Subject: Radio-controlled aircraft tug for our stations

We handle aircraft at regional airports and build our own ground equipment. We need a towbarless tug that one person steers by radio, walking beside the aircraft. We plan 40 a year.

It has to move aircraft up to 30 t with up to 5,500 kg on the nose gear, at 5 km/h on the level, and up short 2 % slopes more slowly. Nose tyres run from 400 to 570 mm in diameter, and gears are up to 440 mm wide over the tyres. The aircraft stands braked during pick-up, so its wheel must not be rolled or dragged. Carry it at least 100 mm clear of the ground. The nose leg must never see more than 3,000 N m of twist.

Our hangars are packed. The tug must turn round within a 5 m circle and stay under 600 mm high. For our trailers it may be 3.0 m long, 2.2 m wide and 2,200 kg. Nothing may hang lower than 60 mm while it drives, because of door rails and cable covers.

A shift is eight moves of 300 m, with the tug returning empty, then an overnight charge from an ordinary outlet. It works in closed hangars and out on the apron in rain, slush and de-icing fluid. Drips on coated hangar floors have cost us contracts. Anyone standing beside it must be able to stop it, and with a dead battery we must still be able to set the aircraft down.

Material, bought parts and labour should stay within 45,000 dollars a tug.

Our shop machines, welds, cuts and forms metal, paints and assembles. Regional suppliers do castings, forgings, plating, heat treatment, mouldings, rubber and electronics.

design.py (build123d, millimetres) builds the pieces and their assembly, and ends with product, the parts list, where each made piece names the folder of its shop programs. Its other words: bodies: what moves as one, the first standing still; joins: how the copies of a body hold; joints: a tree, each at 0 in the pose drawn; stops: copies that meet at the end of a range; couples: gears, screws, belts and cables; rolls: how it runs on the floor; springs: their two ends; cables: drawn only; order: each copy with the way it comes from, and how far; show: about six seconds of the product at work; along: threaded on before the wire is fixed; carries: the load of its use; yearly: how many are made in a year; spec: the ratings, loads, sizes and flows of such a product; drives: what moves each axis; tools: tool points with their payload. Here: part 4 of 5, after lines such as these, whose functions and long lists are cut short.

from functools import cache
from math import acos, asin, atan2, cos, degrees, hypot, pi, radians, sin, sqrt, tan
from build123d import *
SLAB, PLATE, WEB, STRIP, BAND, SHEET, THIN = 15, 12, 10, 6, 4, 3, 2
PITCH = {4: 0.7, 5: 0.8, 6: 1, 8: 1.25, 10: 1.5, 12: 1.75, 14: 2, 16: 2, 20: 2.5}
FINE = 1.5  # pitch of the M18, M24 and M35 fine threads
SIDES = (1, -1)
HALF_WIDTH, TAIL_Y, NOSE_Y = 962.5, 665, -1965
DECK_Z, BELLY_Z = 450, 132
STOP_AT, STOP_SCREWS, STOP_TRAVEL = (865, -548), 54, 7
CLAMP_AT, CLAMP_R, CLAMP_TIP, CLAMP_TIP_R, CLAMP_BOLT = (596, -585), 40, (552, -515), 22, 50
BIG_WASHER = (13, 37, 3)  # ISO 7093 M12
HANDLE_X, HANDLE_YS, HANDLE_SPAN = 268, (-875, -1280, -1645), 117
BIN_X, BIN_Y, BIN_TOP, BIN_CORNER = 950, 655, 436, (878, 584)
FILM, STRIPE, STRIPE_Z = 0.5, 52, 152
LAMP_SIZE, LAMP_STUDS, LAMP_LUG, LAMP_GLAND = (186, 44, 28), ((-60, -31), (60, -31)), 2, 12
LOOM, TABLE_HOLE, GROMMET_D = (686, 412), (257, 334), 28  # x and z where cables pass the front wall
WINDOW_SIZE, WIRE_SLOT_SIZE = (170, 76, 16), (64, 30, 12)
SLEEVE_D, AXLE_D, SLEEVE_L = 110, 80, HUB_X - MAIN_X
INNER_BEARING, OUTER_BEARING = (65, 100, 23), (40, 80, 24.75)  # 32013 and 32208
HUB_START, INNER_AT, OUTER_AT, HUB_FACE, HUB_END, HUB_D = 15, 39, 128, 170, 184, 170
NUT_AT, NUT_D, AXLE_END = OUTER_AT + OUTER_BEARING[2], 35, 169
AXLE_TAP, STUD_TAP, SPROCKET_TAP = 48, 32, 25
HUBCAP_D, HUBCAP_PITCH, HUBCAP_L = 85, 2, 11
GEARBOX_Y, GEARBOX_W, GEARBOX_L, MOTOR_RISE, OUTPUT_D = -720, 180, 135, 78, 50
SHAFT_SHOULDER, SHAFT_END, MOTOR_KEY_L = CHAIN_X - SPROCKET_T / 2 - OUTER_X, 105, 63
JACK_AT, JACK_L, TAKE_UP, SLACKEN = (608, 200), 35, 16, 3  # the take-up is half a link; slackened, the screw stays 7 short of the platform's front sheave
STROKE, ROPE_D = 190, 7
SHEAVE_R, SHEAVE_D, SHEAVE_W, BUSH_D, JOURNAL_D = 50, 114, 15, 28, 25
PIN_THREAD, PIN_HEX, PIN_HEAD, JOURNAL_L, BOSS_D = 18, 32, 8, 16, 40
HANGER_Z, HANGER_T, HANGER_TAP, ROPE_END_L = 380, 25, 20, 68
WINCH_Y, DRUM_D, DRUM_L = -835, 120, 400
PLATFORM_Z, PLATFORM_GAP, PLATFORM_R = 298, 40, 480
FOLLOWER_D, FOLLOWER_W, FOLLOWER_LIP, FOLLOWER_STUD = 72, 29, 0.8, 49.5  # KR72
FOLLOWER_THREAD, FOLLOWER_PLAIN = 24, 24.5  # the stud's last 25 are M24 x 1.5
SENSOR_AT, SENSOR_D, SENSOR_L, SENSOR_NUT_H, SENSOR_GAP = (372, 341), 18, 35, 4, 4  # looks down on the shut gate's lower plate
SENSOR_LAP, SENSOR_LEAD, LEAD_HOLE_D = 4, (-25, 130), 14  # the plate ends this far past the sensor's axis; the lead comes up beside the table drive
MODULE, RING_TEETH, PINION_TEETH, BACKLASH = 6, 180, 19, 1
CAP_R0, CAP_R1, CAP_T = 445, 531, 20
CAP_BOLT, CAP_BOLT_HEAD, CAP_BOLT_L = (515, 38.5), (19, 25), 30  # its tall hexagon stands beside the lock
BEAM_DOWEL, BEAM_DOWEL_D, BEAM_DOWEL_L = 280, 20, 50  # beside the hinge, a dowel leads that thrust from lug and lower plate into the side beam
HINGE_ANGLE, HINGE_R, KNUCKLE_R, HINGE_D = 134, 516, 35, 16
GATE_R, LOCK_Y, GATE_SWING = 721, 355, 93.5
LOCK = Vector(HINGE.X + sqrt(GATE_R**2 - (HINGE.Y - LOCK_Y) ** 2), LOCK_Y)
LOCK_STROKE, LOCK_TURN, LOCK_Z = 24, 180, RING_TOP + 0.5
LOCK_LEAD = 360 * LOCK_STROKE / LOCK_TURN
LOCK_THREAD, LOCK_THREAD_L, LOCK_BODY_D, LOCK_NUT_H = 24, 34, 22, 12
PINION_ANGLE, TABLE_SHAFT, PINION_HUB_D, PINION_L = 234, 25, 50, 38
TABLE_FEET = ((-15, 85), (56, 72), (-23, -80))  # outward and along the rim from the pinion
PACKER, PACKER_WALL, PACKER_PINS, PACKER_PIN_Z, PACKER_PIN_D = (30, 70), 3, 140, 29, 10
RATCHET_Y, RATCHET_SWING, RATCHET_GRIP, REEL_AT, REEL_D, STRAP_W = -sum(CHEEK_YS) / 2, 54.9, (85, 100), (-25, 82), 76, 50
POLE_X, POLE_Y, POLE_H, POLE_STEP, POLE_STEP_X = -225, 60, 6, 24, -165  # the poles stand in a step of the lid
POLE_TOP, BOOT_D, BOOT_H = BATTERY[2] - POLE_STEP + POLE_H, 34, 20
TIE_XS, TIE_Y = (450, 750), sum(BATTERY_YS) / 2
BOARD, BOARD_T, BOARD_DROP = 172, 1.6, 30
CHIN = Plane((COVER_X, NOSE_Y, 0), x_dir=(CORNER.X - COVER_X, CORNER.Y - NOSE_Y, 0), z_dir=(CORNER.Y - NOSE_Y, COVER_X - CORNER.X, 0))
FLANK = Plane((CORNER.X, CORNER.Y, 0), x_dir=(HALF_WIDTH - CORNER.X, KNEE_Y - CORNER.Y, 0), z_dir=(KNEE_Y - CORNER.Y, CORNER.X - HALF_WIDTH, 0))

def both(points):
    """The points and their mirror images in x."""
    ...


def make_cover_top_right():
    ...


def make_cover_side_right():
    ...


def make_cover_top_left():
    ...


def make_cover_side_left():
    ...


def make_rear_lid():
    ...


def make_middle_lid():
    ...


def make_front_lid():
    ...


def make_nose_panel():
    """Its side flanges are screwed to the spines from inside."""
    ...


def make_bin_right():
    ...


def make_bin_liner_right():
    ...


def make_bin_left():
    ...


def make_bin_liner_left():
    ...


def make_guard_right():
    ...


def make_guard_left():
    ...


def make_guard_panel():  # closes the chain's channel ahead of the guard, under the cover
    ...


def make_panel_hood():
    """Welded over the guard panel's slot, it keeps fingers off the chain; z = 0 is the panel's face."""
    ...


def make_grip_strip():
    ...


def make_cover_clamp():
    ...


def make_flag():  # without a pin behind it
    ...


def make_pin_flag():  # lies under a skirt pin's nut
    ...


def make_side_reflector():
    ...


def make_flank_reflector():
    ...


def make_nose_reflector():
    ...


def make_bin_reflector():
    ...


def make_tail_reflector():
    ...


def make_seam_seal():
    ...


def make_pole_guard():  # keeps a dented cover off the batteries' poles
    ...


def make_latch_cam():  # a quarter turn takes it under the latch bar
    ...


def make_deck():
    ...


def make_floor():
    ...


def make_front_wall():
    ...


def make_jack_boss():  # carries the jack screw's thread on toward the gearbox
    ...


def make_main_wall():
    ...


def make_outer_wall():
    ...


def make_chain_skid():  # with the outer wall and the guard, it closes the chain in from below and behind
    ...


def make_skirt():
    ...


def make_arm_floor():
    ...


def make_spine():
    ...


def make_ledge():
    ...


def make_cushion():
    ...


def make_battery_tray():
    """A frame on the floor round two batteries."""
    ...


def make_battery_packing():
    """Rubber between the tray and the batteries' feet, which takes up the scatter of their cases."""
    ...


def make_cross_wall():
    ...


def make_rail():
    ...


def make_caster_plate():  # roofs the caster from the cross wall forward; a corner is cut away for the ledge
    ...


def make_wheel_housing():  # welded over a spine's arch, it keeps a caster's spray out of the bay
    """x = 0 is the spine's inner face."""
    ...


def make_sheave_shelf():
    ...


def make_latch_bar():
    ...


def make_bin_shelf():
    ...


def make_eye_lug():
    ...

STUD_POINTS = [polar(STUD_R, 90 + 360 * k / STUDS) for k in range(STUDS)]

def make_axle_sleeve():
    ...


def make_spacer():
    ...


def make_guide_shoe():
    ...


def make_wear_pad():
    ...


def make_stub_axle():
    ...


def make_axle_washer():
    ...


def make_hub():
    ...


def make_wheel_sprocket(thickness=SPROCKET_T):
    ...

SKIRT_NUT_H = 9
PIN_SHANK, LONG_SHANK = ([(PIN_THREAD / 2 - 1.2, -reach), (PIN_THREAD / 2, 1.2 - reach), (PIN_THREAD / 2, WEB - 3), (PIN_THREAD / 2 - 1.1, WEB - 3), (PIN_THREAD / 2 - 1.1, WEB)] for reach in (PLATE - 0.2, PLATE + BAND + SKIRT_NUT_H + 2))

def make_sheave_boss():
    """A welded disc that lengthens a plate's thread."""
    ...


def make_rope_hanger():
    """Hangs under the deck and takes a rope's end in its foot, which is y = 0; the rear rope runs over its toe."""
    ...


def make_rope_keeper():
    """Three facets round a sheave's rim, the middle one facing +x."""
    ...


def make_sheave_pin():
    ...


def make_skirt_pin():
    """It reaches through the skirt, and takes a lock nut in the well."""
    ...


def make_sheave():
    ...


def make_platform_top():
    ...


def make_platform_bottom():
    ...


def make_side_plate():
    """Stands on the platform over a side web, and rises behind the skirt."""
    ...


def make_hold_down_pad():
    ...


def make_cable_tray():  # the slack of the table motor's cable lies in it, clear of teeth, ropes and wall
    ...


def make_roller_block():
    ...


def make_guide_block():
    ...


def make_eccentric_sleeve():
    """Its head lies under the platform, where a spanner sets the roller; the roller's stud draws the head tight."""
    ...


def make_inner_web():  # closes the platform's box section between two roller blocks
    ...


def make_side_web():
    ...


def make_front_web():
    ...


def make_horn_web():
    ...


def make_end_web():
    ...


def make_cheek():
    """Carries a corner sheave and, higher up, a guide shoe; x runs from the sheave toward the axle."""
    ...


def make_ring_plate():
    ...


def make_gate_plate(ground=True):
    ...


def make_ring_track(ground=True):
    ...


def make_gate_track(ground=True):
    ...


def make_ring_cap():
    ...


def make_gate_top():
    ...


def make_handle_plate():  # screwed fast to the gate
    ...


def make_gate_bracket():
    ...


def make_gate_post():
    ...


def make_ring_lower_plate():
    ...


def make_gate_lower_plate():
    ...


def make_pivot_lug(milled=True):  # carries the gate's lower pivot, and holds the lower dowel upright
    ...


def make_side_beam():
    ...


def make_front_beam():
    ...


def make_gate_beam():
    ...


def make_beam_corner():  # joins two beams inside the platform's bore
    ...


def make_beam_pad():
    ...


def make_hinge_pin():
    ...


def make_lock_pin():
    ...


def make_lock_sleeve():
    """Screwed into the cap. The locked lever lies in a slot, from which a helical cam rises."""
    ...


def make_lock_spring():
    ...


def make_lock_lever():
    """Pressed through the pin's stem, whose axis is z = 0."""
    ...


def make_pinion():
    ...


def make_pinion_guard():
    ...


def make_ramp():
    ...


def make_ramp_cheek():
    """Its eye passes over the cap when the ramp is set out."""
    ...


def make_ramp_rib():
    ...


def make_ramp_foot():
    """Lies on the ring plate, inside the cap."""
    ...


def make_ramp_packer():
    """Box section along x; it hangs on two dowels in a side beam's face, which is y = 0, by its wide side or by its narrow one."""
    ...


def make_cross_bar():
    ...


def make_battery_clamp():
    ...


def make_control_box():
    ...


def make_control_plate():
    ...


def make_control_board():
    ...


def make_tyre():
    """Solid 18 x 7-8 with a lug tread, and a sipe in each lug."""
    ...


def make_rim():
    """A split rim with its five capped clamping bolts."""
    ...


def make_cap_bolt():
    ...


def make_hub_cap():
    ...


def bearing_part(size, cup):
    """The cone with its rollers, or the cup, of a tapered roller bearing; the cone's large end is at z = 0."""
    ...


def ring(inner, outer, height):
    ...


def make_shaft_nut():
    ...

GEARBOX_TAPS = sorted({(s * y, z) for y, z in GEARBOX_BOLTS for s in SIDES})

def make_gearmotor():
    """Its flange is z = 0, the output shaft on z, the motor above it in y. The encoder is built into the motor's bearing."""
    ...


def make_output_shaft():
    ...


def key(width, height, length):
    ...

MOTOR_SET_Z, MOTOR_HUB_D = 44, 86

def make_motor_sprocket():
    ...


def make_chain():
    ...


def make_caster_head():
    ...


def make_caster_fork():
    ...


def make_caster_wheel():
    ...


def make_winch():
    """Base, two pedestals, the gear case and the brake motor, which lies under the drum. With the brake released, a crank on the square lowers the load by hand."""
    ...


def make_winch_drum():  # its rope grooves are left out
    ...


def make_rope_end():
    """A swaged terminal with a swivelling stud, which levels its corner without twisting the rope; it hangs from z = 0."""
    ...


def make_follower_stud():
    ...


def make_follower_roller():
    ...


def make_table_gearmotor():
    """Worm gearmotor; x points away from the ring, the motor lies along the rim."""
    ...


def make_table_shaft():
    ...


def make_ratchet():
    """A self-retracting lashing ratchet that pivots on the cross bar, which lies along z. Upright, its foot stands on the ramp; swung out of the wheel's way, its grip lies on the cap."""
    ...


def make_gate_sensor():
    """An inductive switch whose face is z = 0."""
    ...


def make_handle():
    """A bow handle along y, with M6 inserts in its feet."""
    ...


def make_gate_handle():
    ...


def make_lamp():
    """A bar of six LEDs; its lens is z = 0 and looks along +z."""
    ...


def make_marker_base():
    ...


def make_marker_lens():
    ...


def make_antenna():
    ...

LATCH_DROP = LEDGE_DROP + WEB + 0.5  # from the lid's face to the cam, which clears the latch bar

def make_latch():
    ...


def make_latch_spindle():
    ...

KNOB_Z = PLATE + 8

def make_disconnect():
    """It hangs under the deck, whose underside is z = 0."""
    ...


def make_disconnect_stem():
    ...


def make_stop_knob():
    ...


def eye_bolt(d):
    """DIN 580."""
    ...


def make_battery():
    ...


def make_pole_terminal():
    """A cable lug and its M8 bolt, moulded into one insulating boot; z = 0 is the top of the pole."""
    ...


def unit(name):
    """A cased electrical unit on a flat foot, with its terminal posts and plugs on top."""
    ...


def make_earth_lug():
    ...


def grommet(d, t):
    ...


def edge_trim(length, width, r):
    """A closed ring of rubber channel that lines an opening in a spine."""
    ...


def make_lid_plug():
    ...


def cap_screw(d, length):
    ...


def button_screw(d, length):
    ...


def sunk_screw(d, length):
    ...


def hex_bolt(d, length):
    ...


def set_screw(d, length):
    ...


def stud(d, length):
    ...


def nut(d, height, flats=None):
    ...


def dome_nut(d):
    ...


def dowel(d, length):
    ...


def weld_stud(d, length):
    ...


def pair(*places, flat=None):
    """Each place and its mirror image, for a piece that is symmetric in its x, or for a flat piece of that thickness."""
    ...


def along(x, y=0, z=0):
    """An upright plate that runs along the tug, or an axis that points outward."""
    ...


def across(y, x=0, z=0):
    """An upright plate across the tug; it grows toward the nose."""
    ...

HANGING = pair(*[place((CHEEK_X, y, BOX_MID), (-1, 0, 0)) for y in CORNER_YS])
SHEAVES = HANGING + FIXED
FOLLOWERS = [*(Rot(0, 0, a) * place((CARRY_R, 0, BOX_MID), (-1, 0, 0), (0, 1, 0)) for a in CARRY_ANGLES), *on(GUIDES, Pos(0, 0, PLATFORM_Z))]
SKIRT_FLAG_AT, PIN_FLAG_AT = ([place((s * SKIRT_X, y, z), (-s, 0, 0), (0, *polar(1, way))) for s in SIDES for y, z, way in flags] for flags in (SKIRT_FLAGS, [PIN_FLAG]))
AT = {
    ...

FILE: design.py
    "Grip strip": pair(Pos(0, 0, DECK_Z), flat=SHEET),
    "Side reflector": pair(along(HALF_WIDTH), flat=FILM), "Flank reflector": pair(FLANK.location, flat=FILM), "Nose reflector": pair(CHIN.location, flat=FILM),
    "Bin reflector": pair(along(BIN_X), flat=FILM), "Tail reflector": pair(across(BIN_Y + FILM), flat=FILM),
}

if __name__ == "__main__":
    assembly = Compound(children=[
        *[at * make_floor() for at in AT["Floor"]],  # Floor
        *[at * make_deck() for at in AT["Deck"]],  # Deck
        *[at * make_front_wall() for at in AT["Front wall"]],  # Front wall
        *[at * make_main_wall() for at in AT["Main wall"]],  # Main wall
        *[at * make_outer_wall() for at in AT["Outer wall"]],  # Outer wall
        *[at * make_skirt() for at in AT["Skirt"]],  # Skirt
        *[at * make_arm_floor() for at in AT["Arm floor"]],  # Arm floor
        *[at * make_spine() for at in AT["Spine"]],  # Spine
        *[at * make_rail() for at in AT["Rail"]],  # Rail
        *[at * make_ledge() for at in AT["Ledge"]],  # Ledge
        *[at * make_cross_wall() for at in AT["Cross wall"]],  # Cross wall
        *[at * make_caster_plate() for at in AT["Caster plate"]],  # Caster plate
        *[at * make_wheel_housing() for at in AT["Wheel housing"]],  # Wheel housing
        *[at * make_chain_skid() for at in AT["Chain skid"]],  # Chain skid
        *[at * make_sheave_shelf() for at in AT["Sheave shelf"]],  # Sheave shelf
        *[at * make_latch_bar() for at in AT["Latch bar"]],  # Latch bar
        *[at * make_bin_shelf() for at in AT["Bin shelf"]],  # Bin shelf
        *[at * make_eye_lug() for at in AT["Eye lug"]],  # Eye lug
        *[at * make_battery_tray() for at in AT["Battery tray"]],  # Battery tray
        *[at * make_battery_packing() for at in AT["Battery packing"]],  # Battery packing
        *[at * make_axle_sleeve() for at in AT["Axle sleeve"]],  # Axle sleeve
        *[at * make_cushion() for at in AT["Cushion"]],  # Cushion
        *[at * make_pole_guard() for at in AT["Pole guard"]],  # Pole guard
        *[at * make_stub_axle() for at in AT["Stub axle"]],  # Stub axle
        *[at * make_hub() for at in AT["Hub"]],  # Hub
        *[at * make_axle_washer() for at in AT["Axle washer"]],  # Axle washer
        *[at * hex_bolt(20, 50) for at in AT["Axle bolt"]],  # Axle bolt
        *[at * bearing_part(INNER_BEARING, False) for at in AT["Inner cone"]],  # Inner cone
        *[at * bearing_part(INNER_BEARING, True) for at in AT["Inner cup"]],  # Inner cup
        *[at * bearing_part(OUTER_BEARING, False) for at in AT["Outer cone"]],  # Outer cone
        *[at * bearing_part(OUTER_BEARING, True) for at in AT["Outer cup"]],  # Outer cup
        *[at * ring(AXLE_D, INNER_BEARING[1], 10) for at in AT["Hub seal"]],  # Hub seal
        *[at * make_shaft_nut() for at in AT["Shaft nut"]],  # Shaft nut
        *[at * make_hub_cap() for at in AT["Hub cap"]],  # Hub cap
        *[at * make_wheel_sprocket() for at in AT["Wheel sprocket"]],  # Wheel sprocket
        *[at * cap_screw(12, 35) for at in AT["Sprocket screw"]],  # Sprocket screw
        *[at * stud(16, 55) for at in AT["Wheel stud"]],  # Wheel stud
        *[at * dome_nut(16) for at in AT["Wheel nut"]],  # Wheel nut
        *[at * make_rim() for at in AT["Rim"]],  # Rim
        *[at * make_tyre() for at in AT["Tyre"]],  # Tyre
        *[at * make_gearmotor() for at in AT["Gearmotor"]],  # Gearmotor
        *[at * make_output_shaft() for at in AT["Output shaft"]],  # Output shaft
        *[at * make_motor_sprocket() for at in AT["Motor sprocket"]],  # Motor sprocket
        *[at * key(14, 9, MOTOR_KEY_L) for at in AT["Motor key"]],  # Motor key
        *[at * set_screw(8, 12) for at in AT["Sprocket set screw"]],  # Sprocket set screw
        *[at * ring(13, 24, 2.5) for at in AT["Gearbox washer"]],  # Gearbox washer
        *[at * hex_bolt(12, 35) for at in AT["Gearbox bolt"]],  # Gearbox bolt
        *[at * set_screw(12, JACK_L) for at in AT["Jack screw"]],  # Jack screw
        *[at * make_jack_boss() for at in AT["Jack boss"]],  # Jack boss
        *[at * make_chain() for at in AT["Chain"]],  # Chain
        *[at * make_spacer() for at in AT["Spacer"]],  # Spacer
        *[at * make_guard_right() for at in AT["Guard right"]],  # Guard right
        *[at * make_guard_left() for at in AT["Guard left"]],  # Guard left
        *[at * make_guard_panel() for at in AT["Guard panel"]],  # Guard panel
        *[at * make_panel_hood() for at in AT["Panel hood"]],  # Panel hood
        *[at * hex_bolt(10, 70) for at in AT["Guard bolt"]],  # Guard bolt
        *[at * make_caster_head() for at in AT["Caster head"]],  # Caster head
        *[at * make_caster_fork() for at in AT["Caster fork"]],  # Caster fork
        *[at * make_caster_wheel() for at in AT["Caster wheel"]],  # Caster wheel
        *[at * hex_bolt(12, 20) for at in AT["Caster bolt"]],  # Caster bolt
        *[at * make_winch() for at in AT["Winch"]],  # Winch
        *[at * make_winch_drum() for at in AT["Winch drum"]],  # Winch drum
        *[at * hex_bolt(14, 30) for at in AT["Winch bolt"]],  # Winch bolt
        *[at * make_sheave_boss() for at in AT["Sheave boss"]],  # Sheave boss
        *[at * make_rope_keeper() for at in AT["Rope keeper"]],  # Rope keeper
        *[at * make_rope_hanger() for at in AT["Rope hanger"]],  # Rope hanger
        *[at * make_sheave_pin() for at in AT["Sheave pin"]],  # Sheave pin
        *[at * make_skirt_pin() for at in AT["Skirt pin"]],  # Skirt pin
        *[at * nut(PIN_THREAD, SKIRT_NUT_H, 27) for at in AT["Skirt nut"]],  # Skirt nut
        *[at * make_flag() for at in AT["Flag"]],  # Flag
        *[at * make_pin_flag() for at in AT["Pin flag"]],  # Pin flag
        *[at * hex_bolt(8, 16) for at in AT["Skirt bolt"]],  # Skirt bolt
        *[at * make_sheave() for at in AT["Sheave"]],  # Sheave
        *[at * ring(JOURNAL_D + 0.03, BUSH_D, SHEAVE_W) for at in AT["Sheave bush"]],  # Sheave bush
        *[at * make_rope_end() for at in AT["Rope end"]],  # Rope end
        *[at * nut(12, 6) for at in AT["Rope nut"]],  # Rope nut
        *[at * make_wear_pad() for at in AT["Wear pad"]],  # Wear pad
        *[at * make_guide_shoe() for at in AT["Guide shoe"]],  # Guide shoe
        *[at * cap_screw(12, 35) for at in AT["Shoe screw"]],  # Shoe screw
        *[at * make_platform_bottom() for at in AT["Platform bottom"]],  # Platform bottom
        *[at * make_platform_top() for at in AT["Platform top"]],  # Platform top
        *[at * make_hold_down_pad() for at in AT["Hold-down pad"]],  # Hold-down pad
        *[at * eye_bolt(8) for at in AT["Horn eye"]],  # Horn eye
        *[at * make_cable_tray() for at in AT["Cable tray"]],  # Cable tray
        *[at * button_screw(5, 12) for at in AT["Tray screw"]],  # Tray screw
        *[at * make_roller_block() for at in AT["Roller block"]],  # Roller block
        *[at * make_guide_block() for at in AT["Guide block"]],  # Guide block
        *[at * make_eccentric_sleeve() for at in AT["Eccentric sleeve"]],  # Eccentric sleeve
        *[at * make_side_plate() for at in AT["Side plate"]],  # Side plate
        *[at * make_gate_sensor() for at in AT["Gate sensor"]],  # Gate sensor
        *[at * nut(SENSOR_D, SENSOR_NUT_H, 24) for at in AT["Sensor nut"]],  # Sensor nut

        *[at * grommet(LEAD_HOLE_D, WEB) for at in AT["Lead grommet"]],  # Lead grommet
        *[at * make_inner_web() for at in AT["Inner web"]],  # Inner web
        *[at * make_side_web() for at in AT["Side web"]],  # Side web
        *[at * make_front_web() for at in AT["Front web"]],  # Front web
        *[at * make_horn_web() for at in AT["Horn web"]],  # Horn web
        *[at * make_end_web() for at in AT["End web"]],  # End web
        *[at * make_cheek() for at in AT["Cheek"]],  # Cheek
        *[at * make_follower_stud() for at in AT["Follower stud"]],  # Follower stud
        *[at * make_follower_roller() for at in AT["Follower roller"]],  # Follower roller
        *[at * make_table_gearmotor() for at in AT["Table gearmotor"]],  # Table gearmotor
        *[at * make_table_shaft() for at in AT["Table shaft"]],  # Table shaft
        *[at * cap_screw(10, 80) for at in AT["Table motor screw"]],  # Table motor screw
        *[at * make_pinion_guard() for at in AT["Pinion guard"]],  # Pinion guard
        *[at * make_pinion() for at in AT["Pinion"]],  # Pinion
        *[at * key(8, 7, PINION_L - 6) for at in AT["Pinion key"]],  # Pinion key
        *[at * set_screw(6, 8) for at in AT["Pinion set screw"]],  # Pinion set screw
        *[at * make_ring_plate() for at in AT["Ring plate"]],  # Ring plate
        *[at * make_ring_track() for at in AT["Ring track"]],  # Ring track
        *[at * make_ring_cap() for at in AT["Ring cap"]],  # Ring cap
        *[at * sunk_screw(10, 30) for at in AT["Cap screw"]],  # Cap screw
        *[at * make_cap_bolt() for at in AT["Cap bolt"]],  # Cap bolt
        *[at * make_side_beam() for at in AT["Side beam"]],  # Side beam
        *[at * make_front_beam() for at in AT["Front beam"]],  # Front beam
        *[at * make_beam_corner() for at in AT["Beam corner"]],  # Beam corner
        *[at * make_ring_lower_plate() for at in AT["Ring lower plate"]],  # Ring lower plate
        *[at * button_screw(8, 16) for at in AT["Lower screw"]],  # Lower screw
        *[at * make_pivot_lug() for at in AT["Pivot lug"]],  # Pivot lug
        *[at * dowel(BEAM_DOWEL_D, BEAM_DOWEL_L) for at in AT["Lower dowel"]],  # Lower dowel
        *[at * make_gate_plate() for at in AT["Gate plate"]],  # Gate plate
        *[at * make_gate_track() for at in AT["Gate track"]],  # Gate track
        *[at * make_gate_top() for at in AT["Gate top"]],  # Gate top
        *[at * sunk_screw(10, 25) for at in AT["Top screw"]],  # Top screw
        *[at * make_handle_plate() for at in AT["Handle plate"]],  # Handle plate
        *[at * button_screw(10, 25) for at in AT["Slot screw"]],  # Slot screw
        *[at * make_gate_bracket() for at in AT["Gate bracket"]],  # Gate bracket
        *[at * make_gate_beam() for at in AT["Gate beam"]],  # Gate beam
        *[at * make_gate_post() for at in AT["Gate post"]],  # Gate post
        *[at * make_gate_lower_plate() for at in AT["Gate lower plate"]],  # Gate lower plate
        *[at * make_gate_handle() for at in AT["Gate handle"]],  # Gate handle
        *[at * ring(HINGE_D + 0.03, HINGE_D + 2, 12) for at in AT["Gate bush"]],  # Gate bush
        *[at * make_hinge_pin() for at in AT["Hinge pin"]],  # Hinge pin
        *[at * set_screw(6, 6) for at in AT["Hinge set screw"]],  # Hinge set screw
        *[at * make_beam_pad() for at in AT["Beam pad"]],  # Beam pad
        *[at * sunk_screw(8, 20) for at in AT["Pad screw"]],  # Pad screw
        *[at * make_lock_pin() for at in AT["Lock pin"]],  # Lock pin
        *[at * make_lock_sleeve() for at in AT["Lock sleeve"]],  # Lock sleeve
        *[at * make_lock_spring() for at in AT["Lock spring"]],  # Lock spring
        *[at * nut(LOCK_THREAD, LOCK_NUT_H, 36) for at in AT["Lock nut"]],  # Lock nut
        *[at * make_lock_lever() for at in AT["Lock lever"]],  # Lock lever
        *[at * make_ramp() for at in AT["Ramp"]],  # Ramp
        *[at * make_ramp_cheek() for at in AT["Ramp cheek"]],  # Ramp cheek
        *[at * make_ramp_rib() for at in AT["Ramp rib"]],  # Ramp rib
        *[at * make_ramp_foot() for at in AT["Ramp foot"]],  # Ramp foot
        *[at * ring(17, 30, 3) for at in AT["Ramp washer"]],  # Ramp washer
        *[at * hex_bolt(16, 25) for at in AT["Ramp bolt"]],  # Ramp bolt
        *[at * make_ramp_packer() for at in AT["Ramp packer"]],  # Ramp packer
        *[at * dowel(PACKER_PIN_D, 20) for at in AT["Packer dowel"]],  # Packer dowel
        *[at * make_cross_bar() for at in AT["Cross bar"]],  # Cross bar
        *[at * ring(*BIG_WASHER) for at in AT["Bar washer"]],  # Bar washer
        *[at * hex_bolt(12, 20) for at in AT["Bar bolt"]],  # Bar bolt
        *[at * make_ratchet() for at in AT["Ratchet"]],  # Ratchet
        *[at * ring(24, REEL_D, STRAP_W) for at in AT["Strap reel"]],  # Strap reel
        *[at * make_battery() for at in AT["Battery"]],  # Battery
        *[at * make_pole_terminal() for at in AT["Pole terminal"]],  # Pole terminal
        *[at * stud(10, 250) for at in AT["Battery rod"]],  # Battery rod
        *[at * make_battery_clamp() for at in AT["Battery clamp"]],  # Battery clamp
        *[at * nut(10, 8.4) for at in AT["Battery nut"]],  # Battery nut
        *[at * make_control_box() for at in AT["Control box"]],  # Control box
        *[at * make_control_plate() for at in AT["Control plate"]],  # Control plate
        *[at * cap_screw(8, 20) for at in AT["Box screw"]],  # Box screw
        *[at * unit("Inverter") for at in AT["Inverter"]],  # Inverter
        *[at * unit("DC controller") for at in AT["DC controller"]],  # DC controller
        *[at * unit("Contactor") for at in AT["Contactor"]],  # Contactor
        *[at * unit("Fuse block") for at in AT["Fuse block"]],  # Fuse block
        *[at * unit("Return bar") for at in AT["Return bar"]],  # Return bar
        *[at * unit("Converter") for at in AT["Converter"]],  # Converter
        *[at * unit("Receiver") for at in AT["Receiver"]],  # Receiver
        *[at * unit("Display") for at in AT["Display"]],  # Display
        *[at * unit("Charger") for at in AT["Charger"]],  # Charger
        *[at * unit("Main fuse") for at in AT["Main fuse"]],  # Main fuse
        *[at * cap_screw(6, 16) for at in AT["Unit screw"]],  # Unit screw
        *[at * make_earth_lug() for at in AT["Earth lug"]],  # Earth lug
        *[at * cap_screw(6, 10) for at in AT["Earth screw"]],  # Earth screw
        *[at * grommet(GROMMET_D, PLATE) for at in AT["Grommet"]],  # Grommet
        *[at * edge_trim(*WIRE_SLOT_SIZE) for at in AT["Slot grommet"]],  # Slot grommet
        *[at * edge_trim(*WINDOW_SIZE) for at in AT["Window grommet"]],  # Window grommet
        *[at * make_disconnect() for at in AT["Disconnect"]],  # Disconnect
        *[at * make_disconnect_stem() for at in AT["Disconnect stem"]],  # Disconnect stem
        *[at * make_stop_knob() for at in AT["Stop knob"]],  # Stop knob
        *[at * button_screw(5, 20) for at in AT["Disconnect screw"]],  # Disconnect screw
        *[at * make_control_board() for at in AT["Control board"]],  # Control board
        *[at * nut(4, BOARD_DROP, 7) for at in AT["Standoff"]],  # Standoff
        *[at * button_screw(4, 10) for at in AT["Board screw"]],  # Board screw
        *[at * make_lamp() for at in AT["Work lamp"]],  # Work lamp
        *[at * weld_stud(5, 35) for at in AT["Lamp stud"]],  # Lamp stud
        *[at * nut(5, 4.7) for at in AT["Lamp nut"]],  # Lamp nut
        *[at * cap_screw(5, 35) for at in AT["Lamp screw"]],  # Lamp screw
        *[at * make_marker_base() for at in AT["Marker base"]],  # Marker base
        *[at * make_marker_lens() for at in AT["Amber lens"]],  # Amber lens
        *[at * make_marker_lens() for at in AT["Red lens"]],  # Red lens
        *[at * make_marker_lens() for at in AT["Clear lens"]],  # Clear lens
        *[at * nut(10, 5) for at in AT["Marker nut"]],  # Marker nut
        *[at * make_antenna() for at in AT["Antenna"]],  # Antenna
        *[at * nut(12, 6) for at in AT["Antenna nut"]],  # Antenna nut
        *[at * make_cover_top_right() for at in AT["Cover top right"]],  # Cover top right
        *[at * make_cover_top_left() for at in AT["Cover top left"]],  # Cover top left
        *[at * make_cover_side_right() for at in AT["Cover side right"]],  # Cover side right
        *[at * make_cover_side_left() for at in AT["Cover side left"]],  # Cover side left
        *[at * make_bin_right() for at in AT["Bin right"]],  # Bin right
        *[at * make_bin_left() for at in AT["Bin left"]],  # Bin left
        *[at * make_bin_liner_right() for at in AT["Bin liner right"]],  # Bin liner right
        *[at * make_bin_liner_left() for at in AT["Bin liner left"]],  # Bin liner left
        *[at * make_rear_lid() for at in AT["Rear lid"]],  # Rear lid
        *[at * make_middle_lid() for at in AT["Middle lid"]],  # Middle lid
        *[at * make_front_lid() for at in AT["Front lid"]],  # Front lid
        *[at * make_nose_panel() for at in AT["Nose panel"]],  # Nose panel
        *[at * button_screw(8, 12) for at in AT["Nose screw"]],  # Nose screw
        *[at * make_handle() for at in AT["Handle"]],  # Handle
        *[at * button_screw(6, 12) for at in AT["Handle screw"]],  # Handle screw
        *[at * make_latch() for at in AT["Latch"]],  # Latch
        *[at * make_latch_spindle() for at in AT["Latch spindle"]],  # Latch spindle
        *[at * nut(22, 5, 27) for at in AT["Latch nut"]],  # Latch nut
        *[at * make_latch_cam() for at in AT["Latch cam"]],  # Latch cam
        *[at * button_screw(5, 12) for at in AT["Cam screw"]],  # Cam screw
        *[at * ring(*BIG_WASHER) for at in AT["Eye washer"]],  # Eye washer
        *[at * eye_bolt(12) for at in AT["Eye bolt"]],  # Eye bolt
        *[at * button_screw(8, 12) for at in AT["Bin screw"]],  # Bin screw
        *[at * stud(12, 36) for at in AT["Clamp stud"]],  # Clamp stud
        *[at * make_cover_clamp() for at in AT["Cover clamp"]],  # Cover clamp
        *[at * ring(*BIG_WASHER) for at in AT["Clamp washer"]],  # Clamp washer
        *[at * dome_nut(12) for at in AT["Clamp nut"]],  # Clamp nut
        *[at * hex_bolt(8, 25) for at in AT["Clamp bolt"]],  # Clamp bolt
        *[at * make_seam_seal() for at in AT["Seam seal"]],  # Seam seal
        *[at * make_lid_plug() for at in AT["Lid plug"]],  # Lid plug
        *[at * make_grip_strip() for at in AT["Grip strip"]],  # Grip strip
        *[at * make_side_reflector() for at in AT["Side reflector"]],  # Side reflector
        *[at * make_flank_reflector() for at in AT["Flank reflector"]],  # Flank reflector
        *[at * make_nose_reflector() for at in AT["Nose reflector"]],  # Nose reflector
        *[at * make_bin_reflector() for at in AT["Bin reflector"]],  # Bin reflector
        *[at * make_tail_reflector() for at in AT["Tail reflector"]],  # Tail reflector
    ])


# The product

S355, DC01, C45, ALLOY, FREE_CUTTING = "structural steel S355", "steel DC01", "steel C45", "alloy steel 42CrMo4", "free-cutting steel 11SMnPb30"
WEAR_PLATE, STRONG_PLATE, EPDM = "wear steel 450 HB", "structural steel S690QL", "rubber EPDM"
GALVANISED, ZINC, BLACK, RED = "zinc steel", "zinc steel", "#333335 paint", "#d8201c paint"
GEARMOTOR = "AC geared motor 48 V, 5 kW at 2000 to 3000 rpm, helical gearbox 20.6 to 1, with spring brake, release lever, encoder bearing and winding sensor"
WINCH = "electric rope winch 48 V 2.2 kW, 40 kN, with grooved drum, pressure roller, brake motor with hand release and crank square, geared limit switch and slack-rope switch"
TABLE_DRIVE = "worm geared motor 48 V 600 W, 28 rpm, 130 N m, with a slipping clutch set to 200 N m, hand release, absolute encoder on the output shaft and terminals for a switch"
CASTER = "low-build swivel castor 305 x 80, 342 high, puncture-proof, 1000 kg"
FOLLOWER = "cam follower bearing KR72, sealed"
RATCHET = "self-retracting lashing ratchet, 50 mm strap and hook, with an eye for a 25 mm bar"
MARKER = "oval LED marker lamp 24 V 0.7 W, IP67, with gasket"
LATCH = "quarter-turn latch with friction spring"
DISCONNECT = "emergency battery disconnect switch 48 V 630 A, latching in and out"
HARD_DOWEL = f"hardened dowel pin ISO 8734 {BEAM_DOWEL_D} x {BEAM_DOWEL_L}"


def made(name, material, finish, **more):
    return {"folder": name.lower().replace(" ", "_").replace("-", "_"), "material": material, "finish": finish, **more}


def bought(name, grams, finish="steel", material="steel C45", **more):
    return {"bought": name, "grams": grams, "finish": finish, "material": material, **more}


def thread(male, d, z0, z1, at=(0, 0), pitch=None):
    x, y = tuple(at)[:2]
    return {"male": male, "d": d, "pitch": pitch or PITCH[d], "from": [x, y, z0], "to": [x, y, z1]}


PIECES = {
    "Floor": made("Floor", S355, GALVANISED, threads=[thread(False, 10, SLAB, 0, at) for at in both([(x, TIE_Y) for x in TIE_XS])]),
    "Deck": made("Deck", S355, GALVANISED, threads=[thread(False, 12, PLATE, 0, at) for at in both([CLAMP_AT])]),
    "Front wall": made("Front wall", S355, GALVANISED),
    "Main wall": made("Main wall", S355, GALVANISED),
    "Outer wall": made("Outer wall", S355, GALVANISED),
    "Skirt": made("Skirt", S355, GALVANISED),
    "Arm floor": made("Arm floor", S355, GALVANISED),
    "Spine": made("Spine", S355, GALVANISED),
    "Rail": made("Rail", S355, GALVANISED),
    "Ledge": made("Ledge", S355, GALVANISED),
    "Cross wall": made("Cross wall", S355, GALVANISED),
    "Caster plate": made("Caster plate", S355, GALVANISED),
    "Wheel housing": made("Wheel housing", DC01, GALVANISED),
    "Chain skid": made("Chain skid", S355, GALVANISED),
    "Sheave shelf": made("Sheave shelf", S355, GALVANISED),
    "Latch bar": made("Latch bar", S355, GALVANISED),
    "Bin shelf": made("Bin shelf", S355, GALVANISED),
    "Eye lug": made("Eye lug", S355, GALVANISED),
    "Battery tray": made("Battery tray", S355, GALVANISED),
    "Battery packing": made("Battery packing", EPDM, "black rubber"),
    "Axle sleeve": made("Axle sleeve", S355, GALVANISED),
    "Cushion": made("Cushion", EPDM, "black rubber"),
    "Pole guard": made("Pole guard", EPDM, "black rubber"),
    "Stub axle": made("Stub axle", ALLOY, "blackened steel"),
    "Hub": made("Hub", C45, ZINC, threads=[thread(False, HUBCAP_D, HUB_END, HUB_END - HUBCAP_L, pitch=HUBCAP_PITCH), *(thread(False, 16, HUB_FACE, HUB_FACE - STUD_TAP, at) for at in STUD_POINTS)]),
    "Axle washer": made("Axle washer", S355, ZINC),
    "Axle bolt": {"bought": "ISO4017 M20x50"},
    "Inner cone": bought("tapered roller bearing 32013, 65 x 100 x 23", 420),
    "Inner cup": bought("tapered roller bearing 32013, 65 x 100 x 23", 210),
    "Outer cone": bought("tapered roller bearing 32208, 40 x 80 x 24.75", 350),
    "Outer cup": bought("tapered roller bearing 32208, 40 x 80 x 24.75", 180),
    "Hub seal": bought("radial shaft seal 80 x 100 x 10", 50, "black rubber", "rubber NBR"),
    "Shaft nut": bought("self-locking shaft nut M35 x 1.5", 90, threads=[thread(False, NUT_D, 0, 11, pitch=FINE)]),
    "Hub cap": bought("screw-in grease cap M85 x 2", 450, ZINC, threads=[thread(True, HUBCAP_D, 0, -HUBCAP_L, pitch=HUBCAP_PITCH)]),
    "Wheel sprocket": made("Wheel sprocket", C45, "blackened steel"),
    "Sprocket screw": {"bought": "ISO4762 M12x35"},
    "Wheel stud": {"bought": "ROD M16x55"},
    "Wheel nut": {"bought": "DIN1587 M16"},
    "Rim": bought("split rim 4.33R-8, 5 x 140 x 94", 7800, "#c4c7ca paint"),
    "Tyre": bought("solid rubber tyre 18 x 7-8, rated for 3.3 t at 5 km/h", 21500, "black rubber", "rubber NR"),
    "Gearmotor": bought(GEARMOTOR, 85500, "#5b6670 paint", threads=[thread(False, 12, 0, -26, at) for at in GEARBOX_TAPS]),
    "Output shaft": bought(GEARMOTOR, 3600),
    "Motor sprocket": bought("sprocket 20B-1, 12 teeth, hardened, bore 50 with keyway", 2900, "blackened steel", threads=[{"male": False, "d": 8, "pitch": 1.25, "from": [0, MOTOR_HUB_D / 2, MOTOR_SET_Z], "to": [0, OUTPUT_D / 2 + 3.8, MOTOR_SET_Z]}]),
    "Motor key": bought("parallel key DIN 6885 B 14 x 9 x 63", 62),
    "Sprocket set screw": {"bought": "ISO4026 M8x12"},
    "Gearbox washer": {"bought": "ISO7089 M12"},
    "Gearbox bolt": {"bought": "ISO4017 M12x35"},
    "Jack screw": {"bought": "ISO4026 M12x35"},
    "Jack boss": made("Jack boss", S355, GALVANISED),
    "Chain": bought("roller chain ISO 606 20B-1, 64 links", 7700, "blackened steel"),
    "Spacer": made("Spacer", FREE_CUTTING, ZINC),
    "Guard right": made("Guard right", DC01, RED),
    "Guard left": made("Guard left", DC01, RED),
    "Guard panel": made("Guard panel", DC01, RED),
    "Panel hood": made("Panel hood", DC01, RED),
    "Guard bolt": {"bought": "ISO4017 M10x70"},
    "Caster head": bought(CASTER, 3000, ZINC),
    "Caster fork": bought(CASTER, 3800, ZINC),
    "Caster wheel": bought(CASTER, 11000, "black rubber"),
    "Caster bolt": {"bought": "ISO4017 M12x20"},
    "Winch": bought(WINCH, 58000, "#5b6670 paint"),
    "Winch drum": bought(WINCH, 16000, ZINC),
    "Winch bolt": {"bought": "ISO4017 M14x30"},
    "Sheave boss": made("Sheave boss", S355, GALVANISED),
    "Rope keeper": made("Rope keeper", S355, GALVANISED),
    "Rope hanger": made("Rope hanger", S355, GALVANISED, threads=[{"male": False, "d": 12, "pitch": PITCH[12], "from": [0, 0, HANGER_T / 2], "to": [0, HANGER_TAP, HANGER_T / 2]}]),
    "Sheave pin": made("Sheave pin", ALLOY, ZINC, threads=[thread(True, PIN_THREAD, WEB - 3, PIN_SHANK[0][1], pitch=FINE)]),
    "Skirt pin": made("Skirt pin", ALLOY, ZINC, threads=[thread(True, PIN_THREAD, WEB - 3, LONG_SHANK[0][1], pitch=FINE)]),
    "Skirt nut": bought("thin nut ISO 8675 M18 x 1.5", 27, ZINC, threads=[thread(False, PIN_THREAD, 0, SKIRT_NUT_H, pitch=FINE)]),
    "Flag": made("Flag", S355, ZINC),
    "Pin flag": made("Pin flag", S355, ZINC),
    "Skirt bolt": {"bought": "ISO4017 M8x16"},
    "Sheave": made("Sheave", C45, ZINC),
    "Sheave bush": bought("wrapped plain bush ISO 3547 25 x 28 x 15, PTFE-lined", 15, "bronze", "phosphor bronze"),
    "Rope end": bought("swaged terminal with swivel stud M12 for 7 mm wire rope", 95, threads=[thread(True, 12, HANGER_TAP - 5, -14)]),
    "Rope nut": {"bought": "ISO4035 M12"},
    "Wear pad": made("Wear pad", "phosphor bronze", "bronze"),
    "Guide shoe": made("Guide shoe", "phosphor bronze", "bronze"),
    "Shoe screw": {"bought": "ISO4762 M12x35"},
    "Platform bottom": made("Platform bottom", S355, GALVANISED),
    "Platform top": made("Platform top", S355, GALVANISED),
    "Hold-down pad": made("Hold-down pad", S355, GALVANISED),
    "Horn eye": bought("eye bolt DIN 580 M8", 60, ZINC, threads=[thread(True, 8, 0, -13)]),
    "Cable tray": made("Cable tray", DC01, ZINC),
    "Tray screw": {"bought": "ISO7380 M5x12"},
    "Roller block": made("Roller block", S355, GALVANISED),
    "Guide block": made("Guide block", S355, GALVANISED),
    "Eccentric sleeve": made("Eccentric sleeve", C45, ZINC),
    "Side plate": made("Side plate", S355, GALVANISED),
    "Gate sensor": bought("inductive proximity switch M18 x 1, 24 V 10 mA, range 8, flush, IP67, with its lead", 70, "nickel", "brass C360", threads=[thread(True, SENSOR_D, 0, SENSOR_L - 4, pitch=1)]),
    "Sensor nut": bought("lock nut M18 x 1", 7, "nickel", "brass C360", threads=[thread(False, SENSOR_D, 0, SENSOR_NUT_H, pitch=1)]),
    "Lead grommet": bought("rubber grommet 14 for 10 mm plate", 2, "black rubber", EPDM),
    "Inner web": made("Inner web", S355, GALVANISED),
    "Side web": made("Side web", S355, GALVANISED),
    "Front web": made("Front web", S355, GALVANISED),
    "Horn web": made("Horn web", S355, GALVANISED),
    "End web": made("End web", S355, GALVANISED),
    "Cheek": made("Cheek", S355, GALVANISED),
    "Follower stud": bought(FOLLOWER, 420, threads=[thread(True, FOLLOWER_THREAD, -FOLLOWER_PLAIN, -FOLLOWER_STUD, pitch=FINE)]),
    "Follower roller": bought(FOLLOWER, 620),
    "Table gearmotor": bought(TABLE_DRIVE, 9500, "#9da3a8 paint"),
    "Table shaft": bought(TABLE_DRIVE, 600),
    "Table motor screw": {"bought": "ISO4762 M10x80"},
    "Pinion guard": made("Pinion guard", DC01, ZINC),
    "Pinion": made("Pinion", ALLOY, "blackened steel"),
    "Pinion key": bought("parallel key DIN 6885 B 8 x 7 x 32", 14),
    "Pinion set screw": {"bought": "ISO4026 M6x8"},
    "Ring plate": made("Ring plate", S355, ZINC),
    "Ring track": made("Ring track", WEAR_PLATE, ZINC),
    "Ring cap": made("Ring cap", STRONG_PLATE, ZINC, threads=[thread(False, LOCK_THREAD, CAP_T, 0, LOCK, FINE)]),
    "Cap screw": {"bought": "ISO10642 M10x30"},  # class 10.9
    "Cap bolt": bought("hexagon spacer bolt M10 x 30, head 19 x 25", 70, ZINC, threads=[thread(True, 10, 0, -CAP_BOLT_L)]),
    "Side beam": made("Side beam", S355, ZINC),
    "Front beam": made("Front beam", S355, ZINC),
    "Beam corner": made("Beam corner", S355, ZINC),
    "Ring lower plate": made("Ring lower plate", STRONG_PLATE, ZINC),
    "Lower screw": {"bought": "ISO7380 M8x16"},
    "Pivot lug": made("Pivot lug", S355, ZINC),
    "Lower dowel": bought(HARD_DOWEL, 121, material="bearing steel 100Cr6"),
    "Gate plate": made("Gate plate", S355, ZINC),
    "Gate track": made("Gate track", WEAR_PLATE, ZINC),
    "Gate top": made("Gate top", S355, RED),
    "Top screw": {"bought": "ISO10642 M10x25"},
    "Handle plate": made("Handle plate", S355, RED),
    "Slot screw": {"bought": "ISO7380 M10x25"},
    "Gate bracket": made("Gate bracket", S355, ZINC),
    "Gate beam": made("Gate beam", S355, ZINC),
    "Gate post": made("Gate post", S355, ZINC),
    "Gate lower plate": made("Gate lower plate", STRONG_PLATE, ZINC),
    "Gate handle": bought("cylindrical handle 26 x 72 with M10 stud", 60, "black plastic", "PA6-GF30", threads=[thread(True, 10, 0, -27)]),
    "Gate bush": bought("wrapped plain bush ISO 3547 16 x 18 x 12, PTFE-lined", 5, "bronze", "phosphor bronze"),
    "Hinge pin": made("Hinge pin", ALLOY, ZINC),
    "Hinge set screw": {"bought": "ISO4026 M6x6"},
    "Beam pad": made("Beam pad", "acetal (POM)", "white plastic"),
    "Pad screw": {"bought": "ISO10642 M8x20"},
    "Lock pin": made("Lock pin", ALLOY, ZINC),
    "Lock sleeve": made("Lock sleeve", C45, ZINC, threads=[thread(True, LOCK_THREAD, 0, LOCK_THREAD_L - 1, pitch=FINE)]),
    "Lock spring": made("Lock spring", "stainless steel 304", "stainless steel"),
    "Lock nut": bought("thin nut ISO 8675 M24 x 1.5", 60, ZINC, threads=[thread(False, LOCK_THREAD, 0, LOCK_NUT_H, pitch=FINE)]),
    "Lock lever": made("Lock lever", ALLOY, "blackened steel"),
    "Ramp": made("Ramp", S355, ZINC),
    "Ramp cheek": made("Ramp cheek", S355, ZINC),
    "Ramp rib": made("Ramp rib", S355, ZINC),
    "Ramp foot": made("Ramp foot", S355, ZINC),
    "Ramp washer": {"bought": "ISO7089 M16"},
    "Ramp bolt": {"bought": "ISO4017 M16x25"},
    "Ramp packer": made("Ramp packer", S355, ZINC),
    "Packer dowel": {"bought": "ISO2338 10x20"},
    "Cross bar": made("Cross bar", C45, ZINC),
    "Bar washer": bought("large washer ISO 7093 M12", 22, ZINC),
    "Bar bolt": {"bought": "ISO4017 M12x20"},
    "Ratchet": bought(RATCHET, 1400, ZINC),
    "Strap reel": bought(RATCHET, 260, "black fabric", "PET"),
    "Battery": bought("lead-gel battery 12 V 200 Ah, with recessed M8 poles", 65000, "#55595c plastic", "ABS", threads=[thread(False, 8, POLE_TOP, POLE_TOP - 14, (POLE_X, s * POLE_Y)) for s in SIDES]),
    "Pole terminal": bought("fully insulated battery terminal M8 for 70 mm2, with its bolt", 70, "black rubber", "copper", threads=[thread(True, 8, 0, -10)]),
    "Battery rod": {"bought": "ROD M10x250"},
    "Battery clamp": made("Battery clamp", S355, ZINC),
    "Battery nut": {"bought": "ISO4032 M10"},
    "Control box": made("Control box", DC01, BLACK),
    "Control plate": made("Control plate", "aluminium 6061-T6", "aluminium"),
    "Box screw": {"bought": "ISO4762 M8x20"},
    "Inverter": bought("AC traction controller 48 V 450 A, IP65 with booted studs, with CAN, encoder input and brake output", 2900, "#2f3338 plastic", "PBT-GF30"),
    "DC controller": bought("DC motor controller 48 V 125 A, IP65 with booted studs, with CAN, switch input and brake output", 900, "#2f3338 plastic", "PBT-GF30"),
    "Contactor": bought("sealed main contactor 48 V 630 A, coil 24 V 12 W, with precharge resistor, booted studs and a 50 A stud fuse", 1300, "black plastic", "PBT-GF30"),
    "Fuse block": bought("covered fuse block 48 V, IP65, with fuses 350 A, 350 A, 125 A, 50 A, 30 A and 10 A", 800, "black plastic", "PBT-GF30"),
    "Return bar": bought("covered bus bar 630 A, seven booted studs", 600, "black plastic", "copper"),
    "Converter": bought("DC-DC converter 48 V to 24 V 240 W, IP67, with key switch", 1100, "aluminium", "aluminium A380"),
    "Receiver": bought("radio control receiver 24 V 3 W, 902 to 928 MHz, IP65, CAN, with stop relay", 900, "#d9a400 plastic", "PBT-GF30"),
    "Display": bought("CAN status display 24 V 2 W, IP65", 500, "black plastic", "PBT-GF30"),
    "Charger": bought("battery charger 48 V 1200 W, sealed, with fused mains inlet and drive-inhibit contact", 5500, "aluminium", "aluminium A380"),
    "Main fuse": bought("time-delay fuse 400 A 80 V in a covered holder", 350, "black plastic", "PBT-GF30"),
    "Unit screw": {"bought": "ISO4762 M6x16"},
    "Earth lug": bought("ring terminal M6 for 2.5 mm2, flag type", 2, "tin", "copper"),
    "Earth screw": {"bought": "ISO4762 M6x10"},
    "Grommet": bought("rubber grommet 28 for 12 mm plate", 7, "black rubber", EPDM),
    "Slot grommet": bought("rubber edge trim for 10 mm plate, ring 64 x 30", 10, "black rubber", EPDM),
    "Window grommet": bought("rubber edge trim for 10 mm plate, ring 170 x 76", 28, "black rubber", EPDM),
    "Disconnect": bought(DISCONNECT, 1500, "#e0a020 plastic", "PBT-GF30", threads=[thread(False, 5, 0, -12, (s * STOP_SCREWS / 2, 0)) for s in SIDES]),
    "Disconnect stem": bought(DISCONNECT, 30, ZINC, threads=[thread(True, 8, KNOB_Z + 26, KNOB_Z)]),
    "Stop knob": bought("red mushroom knob 54 with M8 insert", 45, "#e21a12 plastic", "PA6", threads=[thread(False, 8, 0, 28)]),
    "Disconnect screw": {"bought": "ISO7380 M5x20"},
    "Control board": made("Control board", "FR4", "green"),
    "Standoff": bought("hexagon spacer M4 x 30, tapped through", 7, "brass", "brass C360", threads=[thread(False, 4, 0, BOARD_DROP)]),
    "Board screw": {"bought": "ISO7380 M4x10"},
    "Work lamp": bought("LED bar lamp 24 V 9 W, IP67", 330, "#f2f4f6 plastic", "aluminium A380"),
    "Lamp stud": bought("weld screw DIN 34817 M5 x 35", 7, material="mild steel S235", threads=[thread(True, 5, -LAMP_LUG, -LAMP_LUG - 35)]),
    "Lamp nut": {"bought": "ISO4032 M5"},
    "Lamp screw": {"bought": "ISO4762 M5x35"},
    "Marker base": bought(MARKER, 22, "black plastic", "ASA", threads=[thread(True, 10, 0, -13, pitch=1)]),
    "Amber lens": bought(MARKER, 10, "#e07818 plastic", "PC"),
    "Red lens": bought(MARKER, 10, "#c8182c plastic", "PC"),
    "Clear lens": bought(MARKER, 10, "#d8dcdc plastic", "PC"),
    "Marker nut": {"bought": "ISO4035 M10x1"},
    "Antenna": bought("puck antenna 902 to 928 MHz, with gasket", 90, "black plastic", "ASA", threads=[thread(True, 12, 0, -14, pitch=1)]),
    "Antenna nut": {"bought": "ISO4035 M12x1"},
    "Cover top right": made("Cover top right", DC01, BLACK),
    "Cover top left": made("Cover top left", DC01, BLACK),
    "Cover side right": made("Cover side right", DC01, BLACK),
    "Cover side left": made("Cover side left", DC01, BLACK),
    "Bin right": made("Bin right", DC01, BLACK),
    "Bin left": made("Bin left", DC01, BLACK),
    "Bin liner right": made("Bin liner right", DC01, BLACK),
    "Bin liner left": made("Bin liner left", DC01, BLACK),
    "Rear lid": made("Rear lid", DC01, BLACK),
    "Middle lid": made("Middle lid", DC01, BLACK),
    "Front lid": made("Front lid", DC01, BLACK),
    "Nose panel": made("Nose panel", DC01, BLACK),
    "Nose screw": {"bought": "ISO7380 M8x12"},
    "Handle": bought("bow handle 117 with M6 inserts", 55, "black plastic", "PA6-GF30", threads=[thread(False, 6, 0, 14, (0, s * HANDLE_SPAN / 2)) for s in SIDES]),
    "Handle screw": {"bought": "ISO7380 M6x12"},
    "Latch": bought(LATCH, 60, "black plastic", "zinc", threads=[thread(True, 22, 0, -14, pitch=FINE)]),
    "Latch spindle": bought(LATCH, 35, "chrome", "zinc", threads=[thread(False, 5, -LATCH_DROP - 3.8, 10 - LATCH_DROP)]),
    "Latch nut": bought("panel nut M22 x 1.5", 10, ZINC, threads=[thread(False, 22, 0, 5, pitch=FINE)]),
    "Latch cam": made("Latch cam", S355, ZINC),
    "Cam screw": {"bought": "ISO7380 M5x12"},
    "Eye washer": bought("large washer ISO 7093 M12", 22, ZINC),
    "Eye bolt": bought("eye bolt DIN 580 M12", 180, ZINC, threads=[thread(True, 12, 0, -20.5)]),
    "Bin screw": {"bought": "ISO7380 M8x12"},
    "Clamp stud": {"bought": "ROD M12x36"},
    "Cover clamp": made("Cover clamp", S355, ZINC),
    "Clamp washer": bought("large washer ISO 7093 M12", 22, ZINC),
    "Clamp nut": {"bought": "DIN1587 M12"},
    "Clamp bolt": {"bought": "ISO4017 M8x25"},
    "Seam seal": made("Seam seal", "foam", "black foam"),
    "Lid plug": bought("rubber blind plug for a 10 mm hole", 1, "black rubber", EPDM),
    "Grip strip": made("Grip strip", EPDM, "#4a4a4c rubber"),
    "Side reflector": made("Side reflector", "PET", "white plastic"),
    "Flank reflector": made("Flank reflector", "PET", "white plastic"),
    "Nose reflector": made("Nose reflector", "PET", "white plastic"),
    "Bin reflector": made("Bin reflector", "PET", "white plastic"),
    "Tail reflector": made("Tail reflector", "PET", "white plastic"),
}


def every(*names):
    return [f"{name}-{k + 1}" for name in names for k in range(len(AT[name]))]


def some(name, *numbers):
    return [f"{name}-{k}" for k in numbers]


def half(side, *names):
    """The copies on the right (0) or on the left (1)."""
    return [copy for name in names for copy in every(name)[side * len(AT[name]) // 2:(side + 1) * len(AT[name]) // 2]]


def where(copy):
    name, _, number = copy.rpartition("-")
    return Plane(AT[name][int(number) - 1])


def hinge(name, parent, at, **more):
    return {"name": name, "type": "hinge", "on": parent, "moves": name, "at": list(at.origin), "axis": list(at.z_dir), **more}


def slide(name, parent, at, **more):
    return hinge(name, parent, at, **more) | {"type": "slide"}


def joined(how, copies, *others):
    return [[copy, other, how] for copy in copies for other in others]


def put(copies, way=(0, 0, 1), travel=450):
    return [{"put": list(copies), "from": list(way), "travel": travel}]


def fit(copies, travel=60, way=1):
    """Each copy comes along its own z, or against it; those that come the same way share a step."""
    steps = {}
    for copy in copies:
        steps.setdefault(tuple(round(way * v, 6) + 0.0 for v in where(copy).z_dir), []).append(copy)
    return [step for direction, same in steps.items() for step in put(same, direction, travel)]


def group(name, steps, **way_in):
    return [{"group": name, "steps": steps}, {"put": ["@" + name], **way_in}]


HANDS = ((0, 1, "right"), (1, -1, "left"))
BELOW, ABOVE = (0, 0, -1), {"from": [0, 0, 1], "travel": 450}
ROLLERS, SHEAVE_NUMBERS = range(1, len(FOLLOWERS) + 1), range(1, len(SHEAVES) + 1)
HUNG = SHEAVE_NUMBERS[:len(HANGING)]
BOX_WEBS = ("Roller block", "Guide block", "Inner web", "Side web", "Front web", "Horn web", "End web")
GUARD_SPACERS, TABLE_SPACERS = every("Spacer")[:-len(TABLE_FEET)], every("Spacer")[-len(TABLE_FEET):]
WELL_FLAGS, CLAMP_FLAGS = every("Flag")[:len(SKIRT_FLAG_AT)], every("Flag")[len(SKIRT_FLAG_AT):]
SHEAVE_PINS = [*some("Sheave pin", *HUNG), *every("Skirt pin"), *every("Sheave pin")[len(HUNG):]]
SHEAVE_PLATES = [*some("Cheek", 1, 2, 3, 4), *every("Skirt"), *every("Front wall") * 2, *every("Deck") * 4, *every("Sheave shelf") * 2]

BODIES = {
    "frame": [],
    "platform": [*every("Platform bottom", "Platform top", *BOX_WEBS, "Cheek", "Follower stud", "Wear pad", "Guide shoe", "Shoe screw", "Table gearmotor", "Table motor screw", "Pinion guard",
                        "Hold-down pad", "Horn eye", "Cable tray", "Tray screw", "Eccentric sleeve", "Side plate", "Gate sensor", "Sensor nut", "Lead grommet"),
                 *some("Sheave pin", *HUNG), *some("Sheave boss", *HUNG), *some("Rope keeper", *HUNG), *TABLE_SPACERS],
    "turntable": [*every("Ring plate", "Ring track", "Ring cap", "Cap screw", "Cap bolt", "Side beam", "Front beam", "Beam corner", "Ring lower plate", "Lower screw", "Lower dowel", "Pivot lug", "Hinge pin", "Hinge set screw",
                         "Lock sleeve", "Lock nut", "Lock spring", "Ramp", "Ramp cheek", "Ramp rib", "Ramp foot", "Ramp washer", "Ramp bolt", "Ramp packer", "Packer dowel", "Cross bar", "Bar washer", "Bar bolt"),
                  *half(1, "Beam pad", "Pad screw")],
    "gate": [*every("Gate plate", "Gate track", "Gate top", "Top screw", "Handle plate", "Slot screw", "Gate bracket", "Gate beam", "Gate post", "Gate lower plate", "Gate handle", "Gate bush"), *half(0, "Beam pad", "Pad screw")],
    "lock": every("Lock pin", "Lock lever"),
    "pinion": every("Table shaft", "Pinion", "Pinion key", "Pinion set screw"),
    "drum": every("Winch drum"),
    "front lid": [*every("Front lid", "Latch", "Latch nut"), *some("Handle", 5, 6), *some("Handle screw", 9, 10, 11, 12)],
    "latch": every("Latch spindle", "Latch cam", "Cam screw"),
    **{f"sheave {k}": [f"Sheave-{k}", f"Sheave bush-{k}"] for k in SHEAVE_NUMBERS},
    **{f"roller {k}": [f"Follower roller-{k}"] for k in ROLLERS},
}

JOINTS = [
    {"name": "lift", "type": "slide", "on": "frame", "moves": "platform", "at": [0, 0, PLATFORM_Z], "axis": [0, 0, 1], "range": [-STROKE, 0]},
    hinge("turntable", "platform", where("Ring plate-1")),
    hinge("lock", "turntable", where("Lock pin-1"), type="screw", pitch=LOCK_LEAD, range=[0, LOCK_TURN]),
    hinge("gate", "turntable", where("Gate bush-1"), range=[0, GATE_SWING], after={"lock": LOCK_TURN}, holds_by="hand"),
    hinge("pinion", "platform", where("Pinion-1")),
    hinge("drum", "frame", where("Winch drum-1")),
    slide("front lid", "frame", where("Latch-1"), range=[0, 200], loose=True),
    hinge("latch", "front lid", where("Latch-1"), range=[0, 90], holds_by=["Latch-1", "Latch spindle-1"]),  # drawn open, shut at 90
    # The ropes turn the sheaves and the ring turns the rollers; they are listed as idle hinges
    *(hinge(f"sheave {k}", "platform" if k in HUNG else "frame", where(f"Sheave-{k}")) for k in SHEAVE_NUMBERS),
    *(hinge(f"roller {k}", "platform", where(f"Follower roller-{k}")) for k in ROLLERS),
]
COUPLES = [
    # The teeth run on from the ring plate over the gate plate, and a couple names only one of them
    {"follows": "pinion", "drive": "turntable", "ratio": -RING_TEETH / PINION_TEETH, "between": ["Pinion-1", "Ring plate-1"]},
    # Two falls at each corner: the drum takes in twice the stroke
    {"follows": "drum", "drive": "lift", "ratio": degrees(4 / (DRUM_D + ROPE_D)), "cable": True},
]
DRIVES = [
    # Twice the winch's pull, less 13 % lost in the sheaves
    {"joint": "lift", "by": ["Winch-1", "Winch drum-1"], "rated": 69000, "peak": 85000, "speed": 15, "brake": True},
    {"joint": "turntable", "by": ["Table gearmotor-1", "Table shaft-1"], "rated": 1200, "peak": 1890, "speed": 18},
]
LIMITS = [
    # The winch's limit switch is set to these two stops; the slack-rope switch stops it if the platform lands sooner
    {"joint": "lift", "at": 0, "between": ["Platform top-1", "Skirt-1"]}, {"joint": "lift", "at": -STROKE, "between": ["Guide shoe-1", "Main wall-1"]},
    {"joint": "gate", "at": 0, "between": ["Gate plate-1", "Ring plate-1"]}, {"joint": "gate", "at": GATE_SWING, "between": ["Gate track-1", "Ring track-1"]},
    {"joint": "lock", "at": 0, "between": ["Lock lever-1", "Lock sleeve-1"]}, {"joint": "lock", "at": LOCK_TURN, "between": ["Lock pin-1", "Lock sleeve-1"]},
    *({"joint": "latch", "at": angle, "between": ["Latch spindle-1", "Latch-1"]} for angle in (0, 90)),
]
# Screws, studs and sheave pins are set with thread locker, which is not listed as a join
JOINS = [
    *joined("weld", every("Front wall", "Outer wall", "Spine", "Cross wall", "Rail", "Battery tray"), "Floor-1"),
    *joined("weld", every("Spine", "Main wall", "Outer wall", "Sheave shelf", "Jack boss"), "Front wall-1"),
    *joined("weld", every("Main wall", "Outer wall", "Skirt", "Front wall"), "Deck-1"),
    *joined("weld", every("Spine"), "Latch bar-1"),
    *([copy, plate, "weld"] for name in ("Sheave boss", "Rope keeper") for copy, plate in zip(every(name), SHEAVE_PLATES)), *joined("weld", every("Rope hanger"), "Deck-1"),
    *joined("weld", every("Hold-down pad"), "Platform bottom-1"), *joined("weld", every("Side plate"), "Platform top-1"),
    *joined("weld", every(*BOX_WEBS, "Cheek"), "Platform bottom-1", "Platform top-1"),
    *joined("weld", every("Ring track", "Side beam", "Front beam"), "Ring plate-1"),
    *joined("weld", every("Gate track", "Gate beam", "Gate post", "Gate bracket"), "Gate plate-1"), *joined("weld", every("Gate beam", "Gate post"), "Gate lower plate-1"), ["Pivot lug-1", "Ring lower plate-1", "weld"],
    ["Lower dowel-1", "Side beam-2", "press"], ["Lock lever-1", "Lock pin-1", "press"], ["Gate bush-1", "Gate plate-1", "press"],
    *([f"Sheave bush-{k}", f"Sheave-{k}", "press"] for k in SHEAVE_NUMBERS), *joined("glue", every("Seam seal"), "Middle lid-1"), *joined("glue", every("Battery packing"), "Floor-1"),
]
for k, s, hand in HANDS:
    one = lambda name: f"{name}-{k + 1}"
    top, side, shell = (f"{name} {hand}-1" for name in ("Cover top", "Cover side", "Bin"))
    BODIES |= {
        f"{hand} wheel": half(k, "Hub", "Inner cup", "Outer cup", "Hub seal", "Hub cap", "Wheel sprocket", "Sprocket screw", "Wheel stud", "Wheel nut", "Rim", "Tyre"),
        f"{hand} motor": half(k, "Output shaft", "Motor sprocket", "Motor key", "Sprocket set screw"),
        f"{hand} swivel": [one("Caster fork")], f"{hand} caster": [one("Caster wheel")], f"{hand} ratchet": [one("Ratchet")], f"{hand} reel": [one("Strap reel")], f"{hand} stop": half(k, "Disconnect stem", "Stop knob"),
    }
    JOINTS += [hinge(f"{hand} wheel", "frame", where(one("Tyre")), axis=[1, 0, 0]), hinge(f"{hand} motor", "frame", where(one("Output shaft")), axis=[1, 0, 0]),
               hinge(f"{hand} swivel", "frame", where(one("Caster fork"))), hinge(f"{hand} caster", f"{hand} swivel", where(one("Caster wheel"))),
               hinge(f"{hand} ratchet", "turntable", where(one("Ratchet")), axis=[0, s, 0], range=[0, RATCHET_SWING], holds_by="hand"),
               hinge(f"{hand} reel", f"{hand} ratchet", where(one("Strap reel")), holds_by=[one("Ratchet"), one("Strap reel")]),
               slide(f"{hand} stop", "frame", where(one("Stop knob")), range=[-STOP_TRAVEL, 0], holds_by=half(k, "Disconnect", "Disconnect stem"))]
    LIMITS += [{"joint": f"{hand} stop", "at": at, "between": half(k, part, "Disconnect")} for at, part in ((0, "Disconnect stem"), (-STOP_TRAVEL, "Stop knob"))]
    LIMITS += [{"joint": f"{hand} ratchet", "at": at, "between": [one("Ratchet"), rest]} for at, rest in ((0, one("Ramp")), (RATCHET_SWING, "Ring cap-1"))]
    COUPLES.append({"follows": f"{hand} motor", "drive": f"{hand} wheel", "between": [one("Motor sprocket"), one("Wheel sprocket")], "belt": one("Chain")})
    DRIVES.append({"joint": f"{hand} wheel", "by": [one("Gearmotor"), one("Output shaft")], "rated": 950, "peak": 2400, "speed": 420, "brake": True})
    JOINS += [
        *joined("weld", half(k, "Cross wall", "Caster plate", "Wheel housing", "Ledge", "Eye lug"), one("Spine")), *joined("weld", half(k, "Cross wall", "Caster plate"), one("Rail")),
        *joined("weld", half(k, "Arm floor", "Axle sleeve"), one("Main wall"), one("Outer wall")), *joined("weld", half(k, "Bin shelf", "Chain skid"), one("Outer wall")),
        *joined("glue", half(k, "Cushion"), one("Ledge")), *([lid, cushion, "rests"] for lid, cushion in zip(every("Rear lid", "Middle lid"), half(k, "Cushion"))),
        *joined("weld", [one("Side beam"), "Front beam-1"], one("Beam corner")), [one("Pole guard"), top, "glue"],
        *joined("weld", half(k, "Ramp cheek", "Ramp rib"), one("Ramp"), one("Ramp foot")), [top, side, "weld"], [shell, f"Bin liner {hand}-1", "weld"],
        *joined("weld", some("Lamp stud", 2 * k + 1, 2 * k + 2), top), *joined("weld", some("Lamp stud", 2 * k + 5, 2 * k + 6), shell),
        *joined("press", half(k, "Inner cup", "Outer cup", "Hub seal"), one("Hub")), *joined("press", half(k, "Packer dowel"), one("Side beam")),
        [one("Tyre"), one("Rim"), "press"],  # the rim is two halves that are bolted together through the tyre
        [one("Panel hood"), one("Guard panel"), "weld"],
        *joined("glue", half(k, "Side reflector", "Flank reflector"), side), [one("Nose reflector"), top, "glue"], *joined("glue", half(k, "Bin reflector", "Tail reflector"), shell), [one("Grip strip"), "Deck-1", "glue"],
    ]
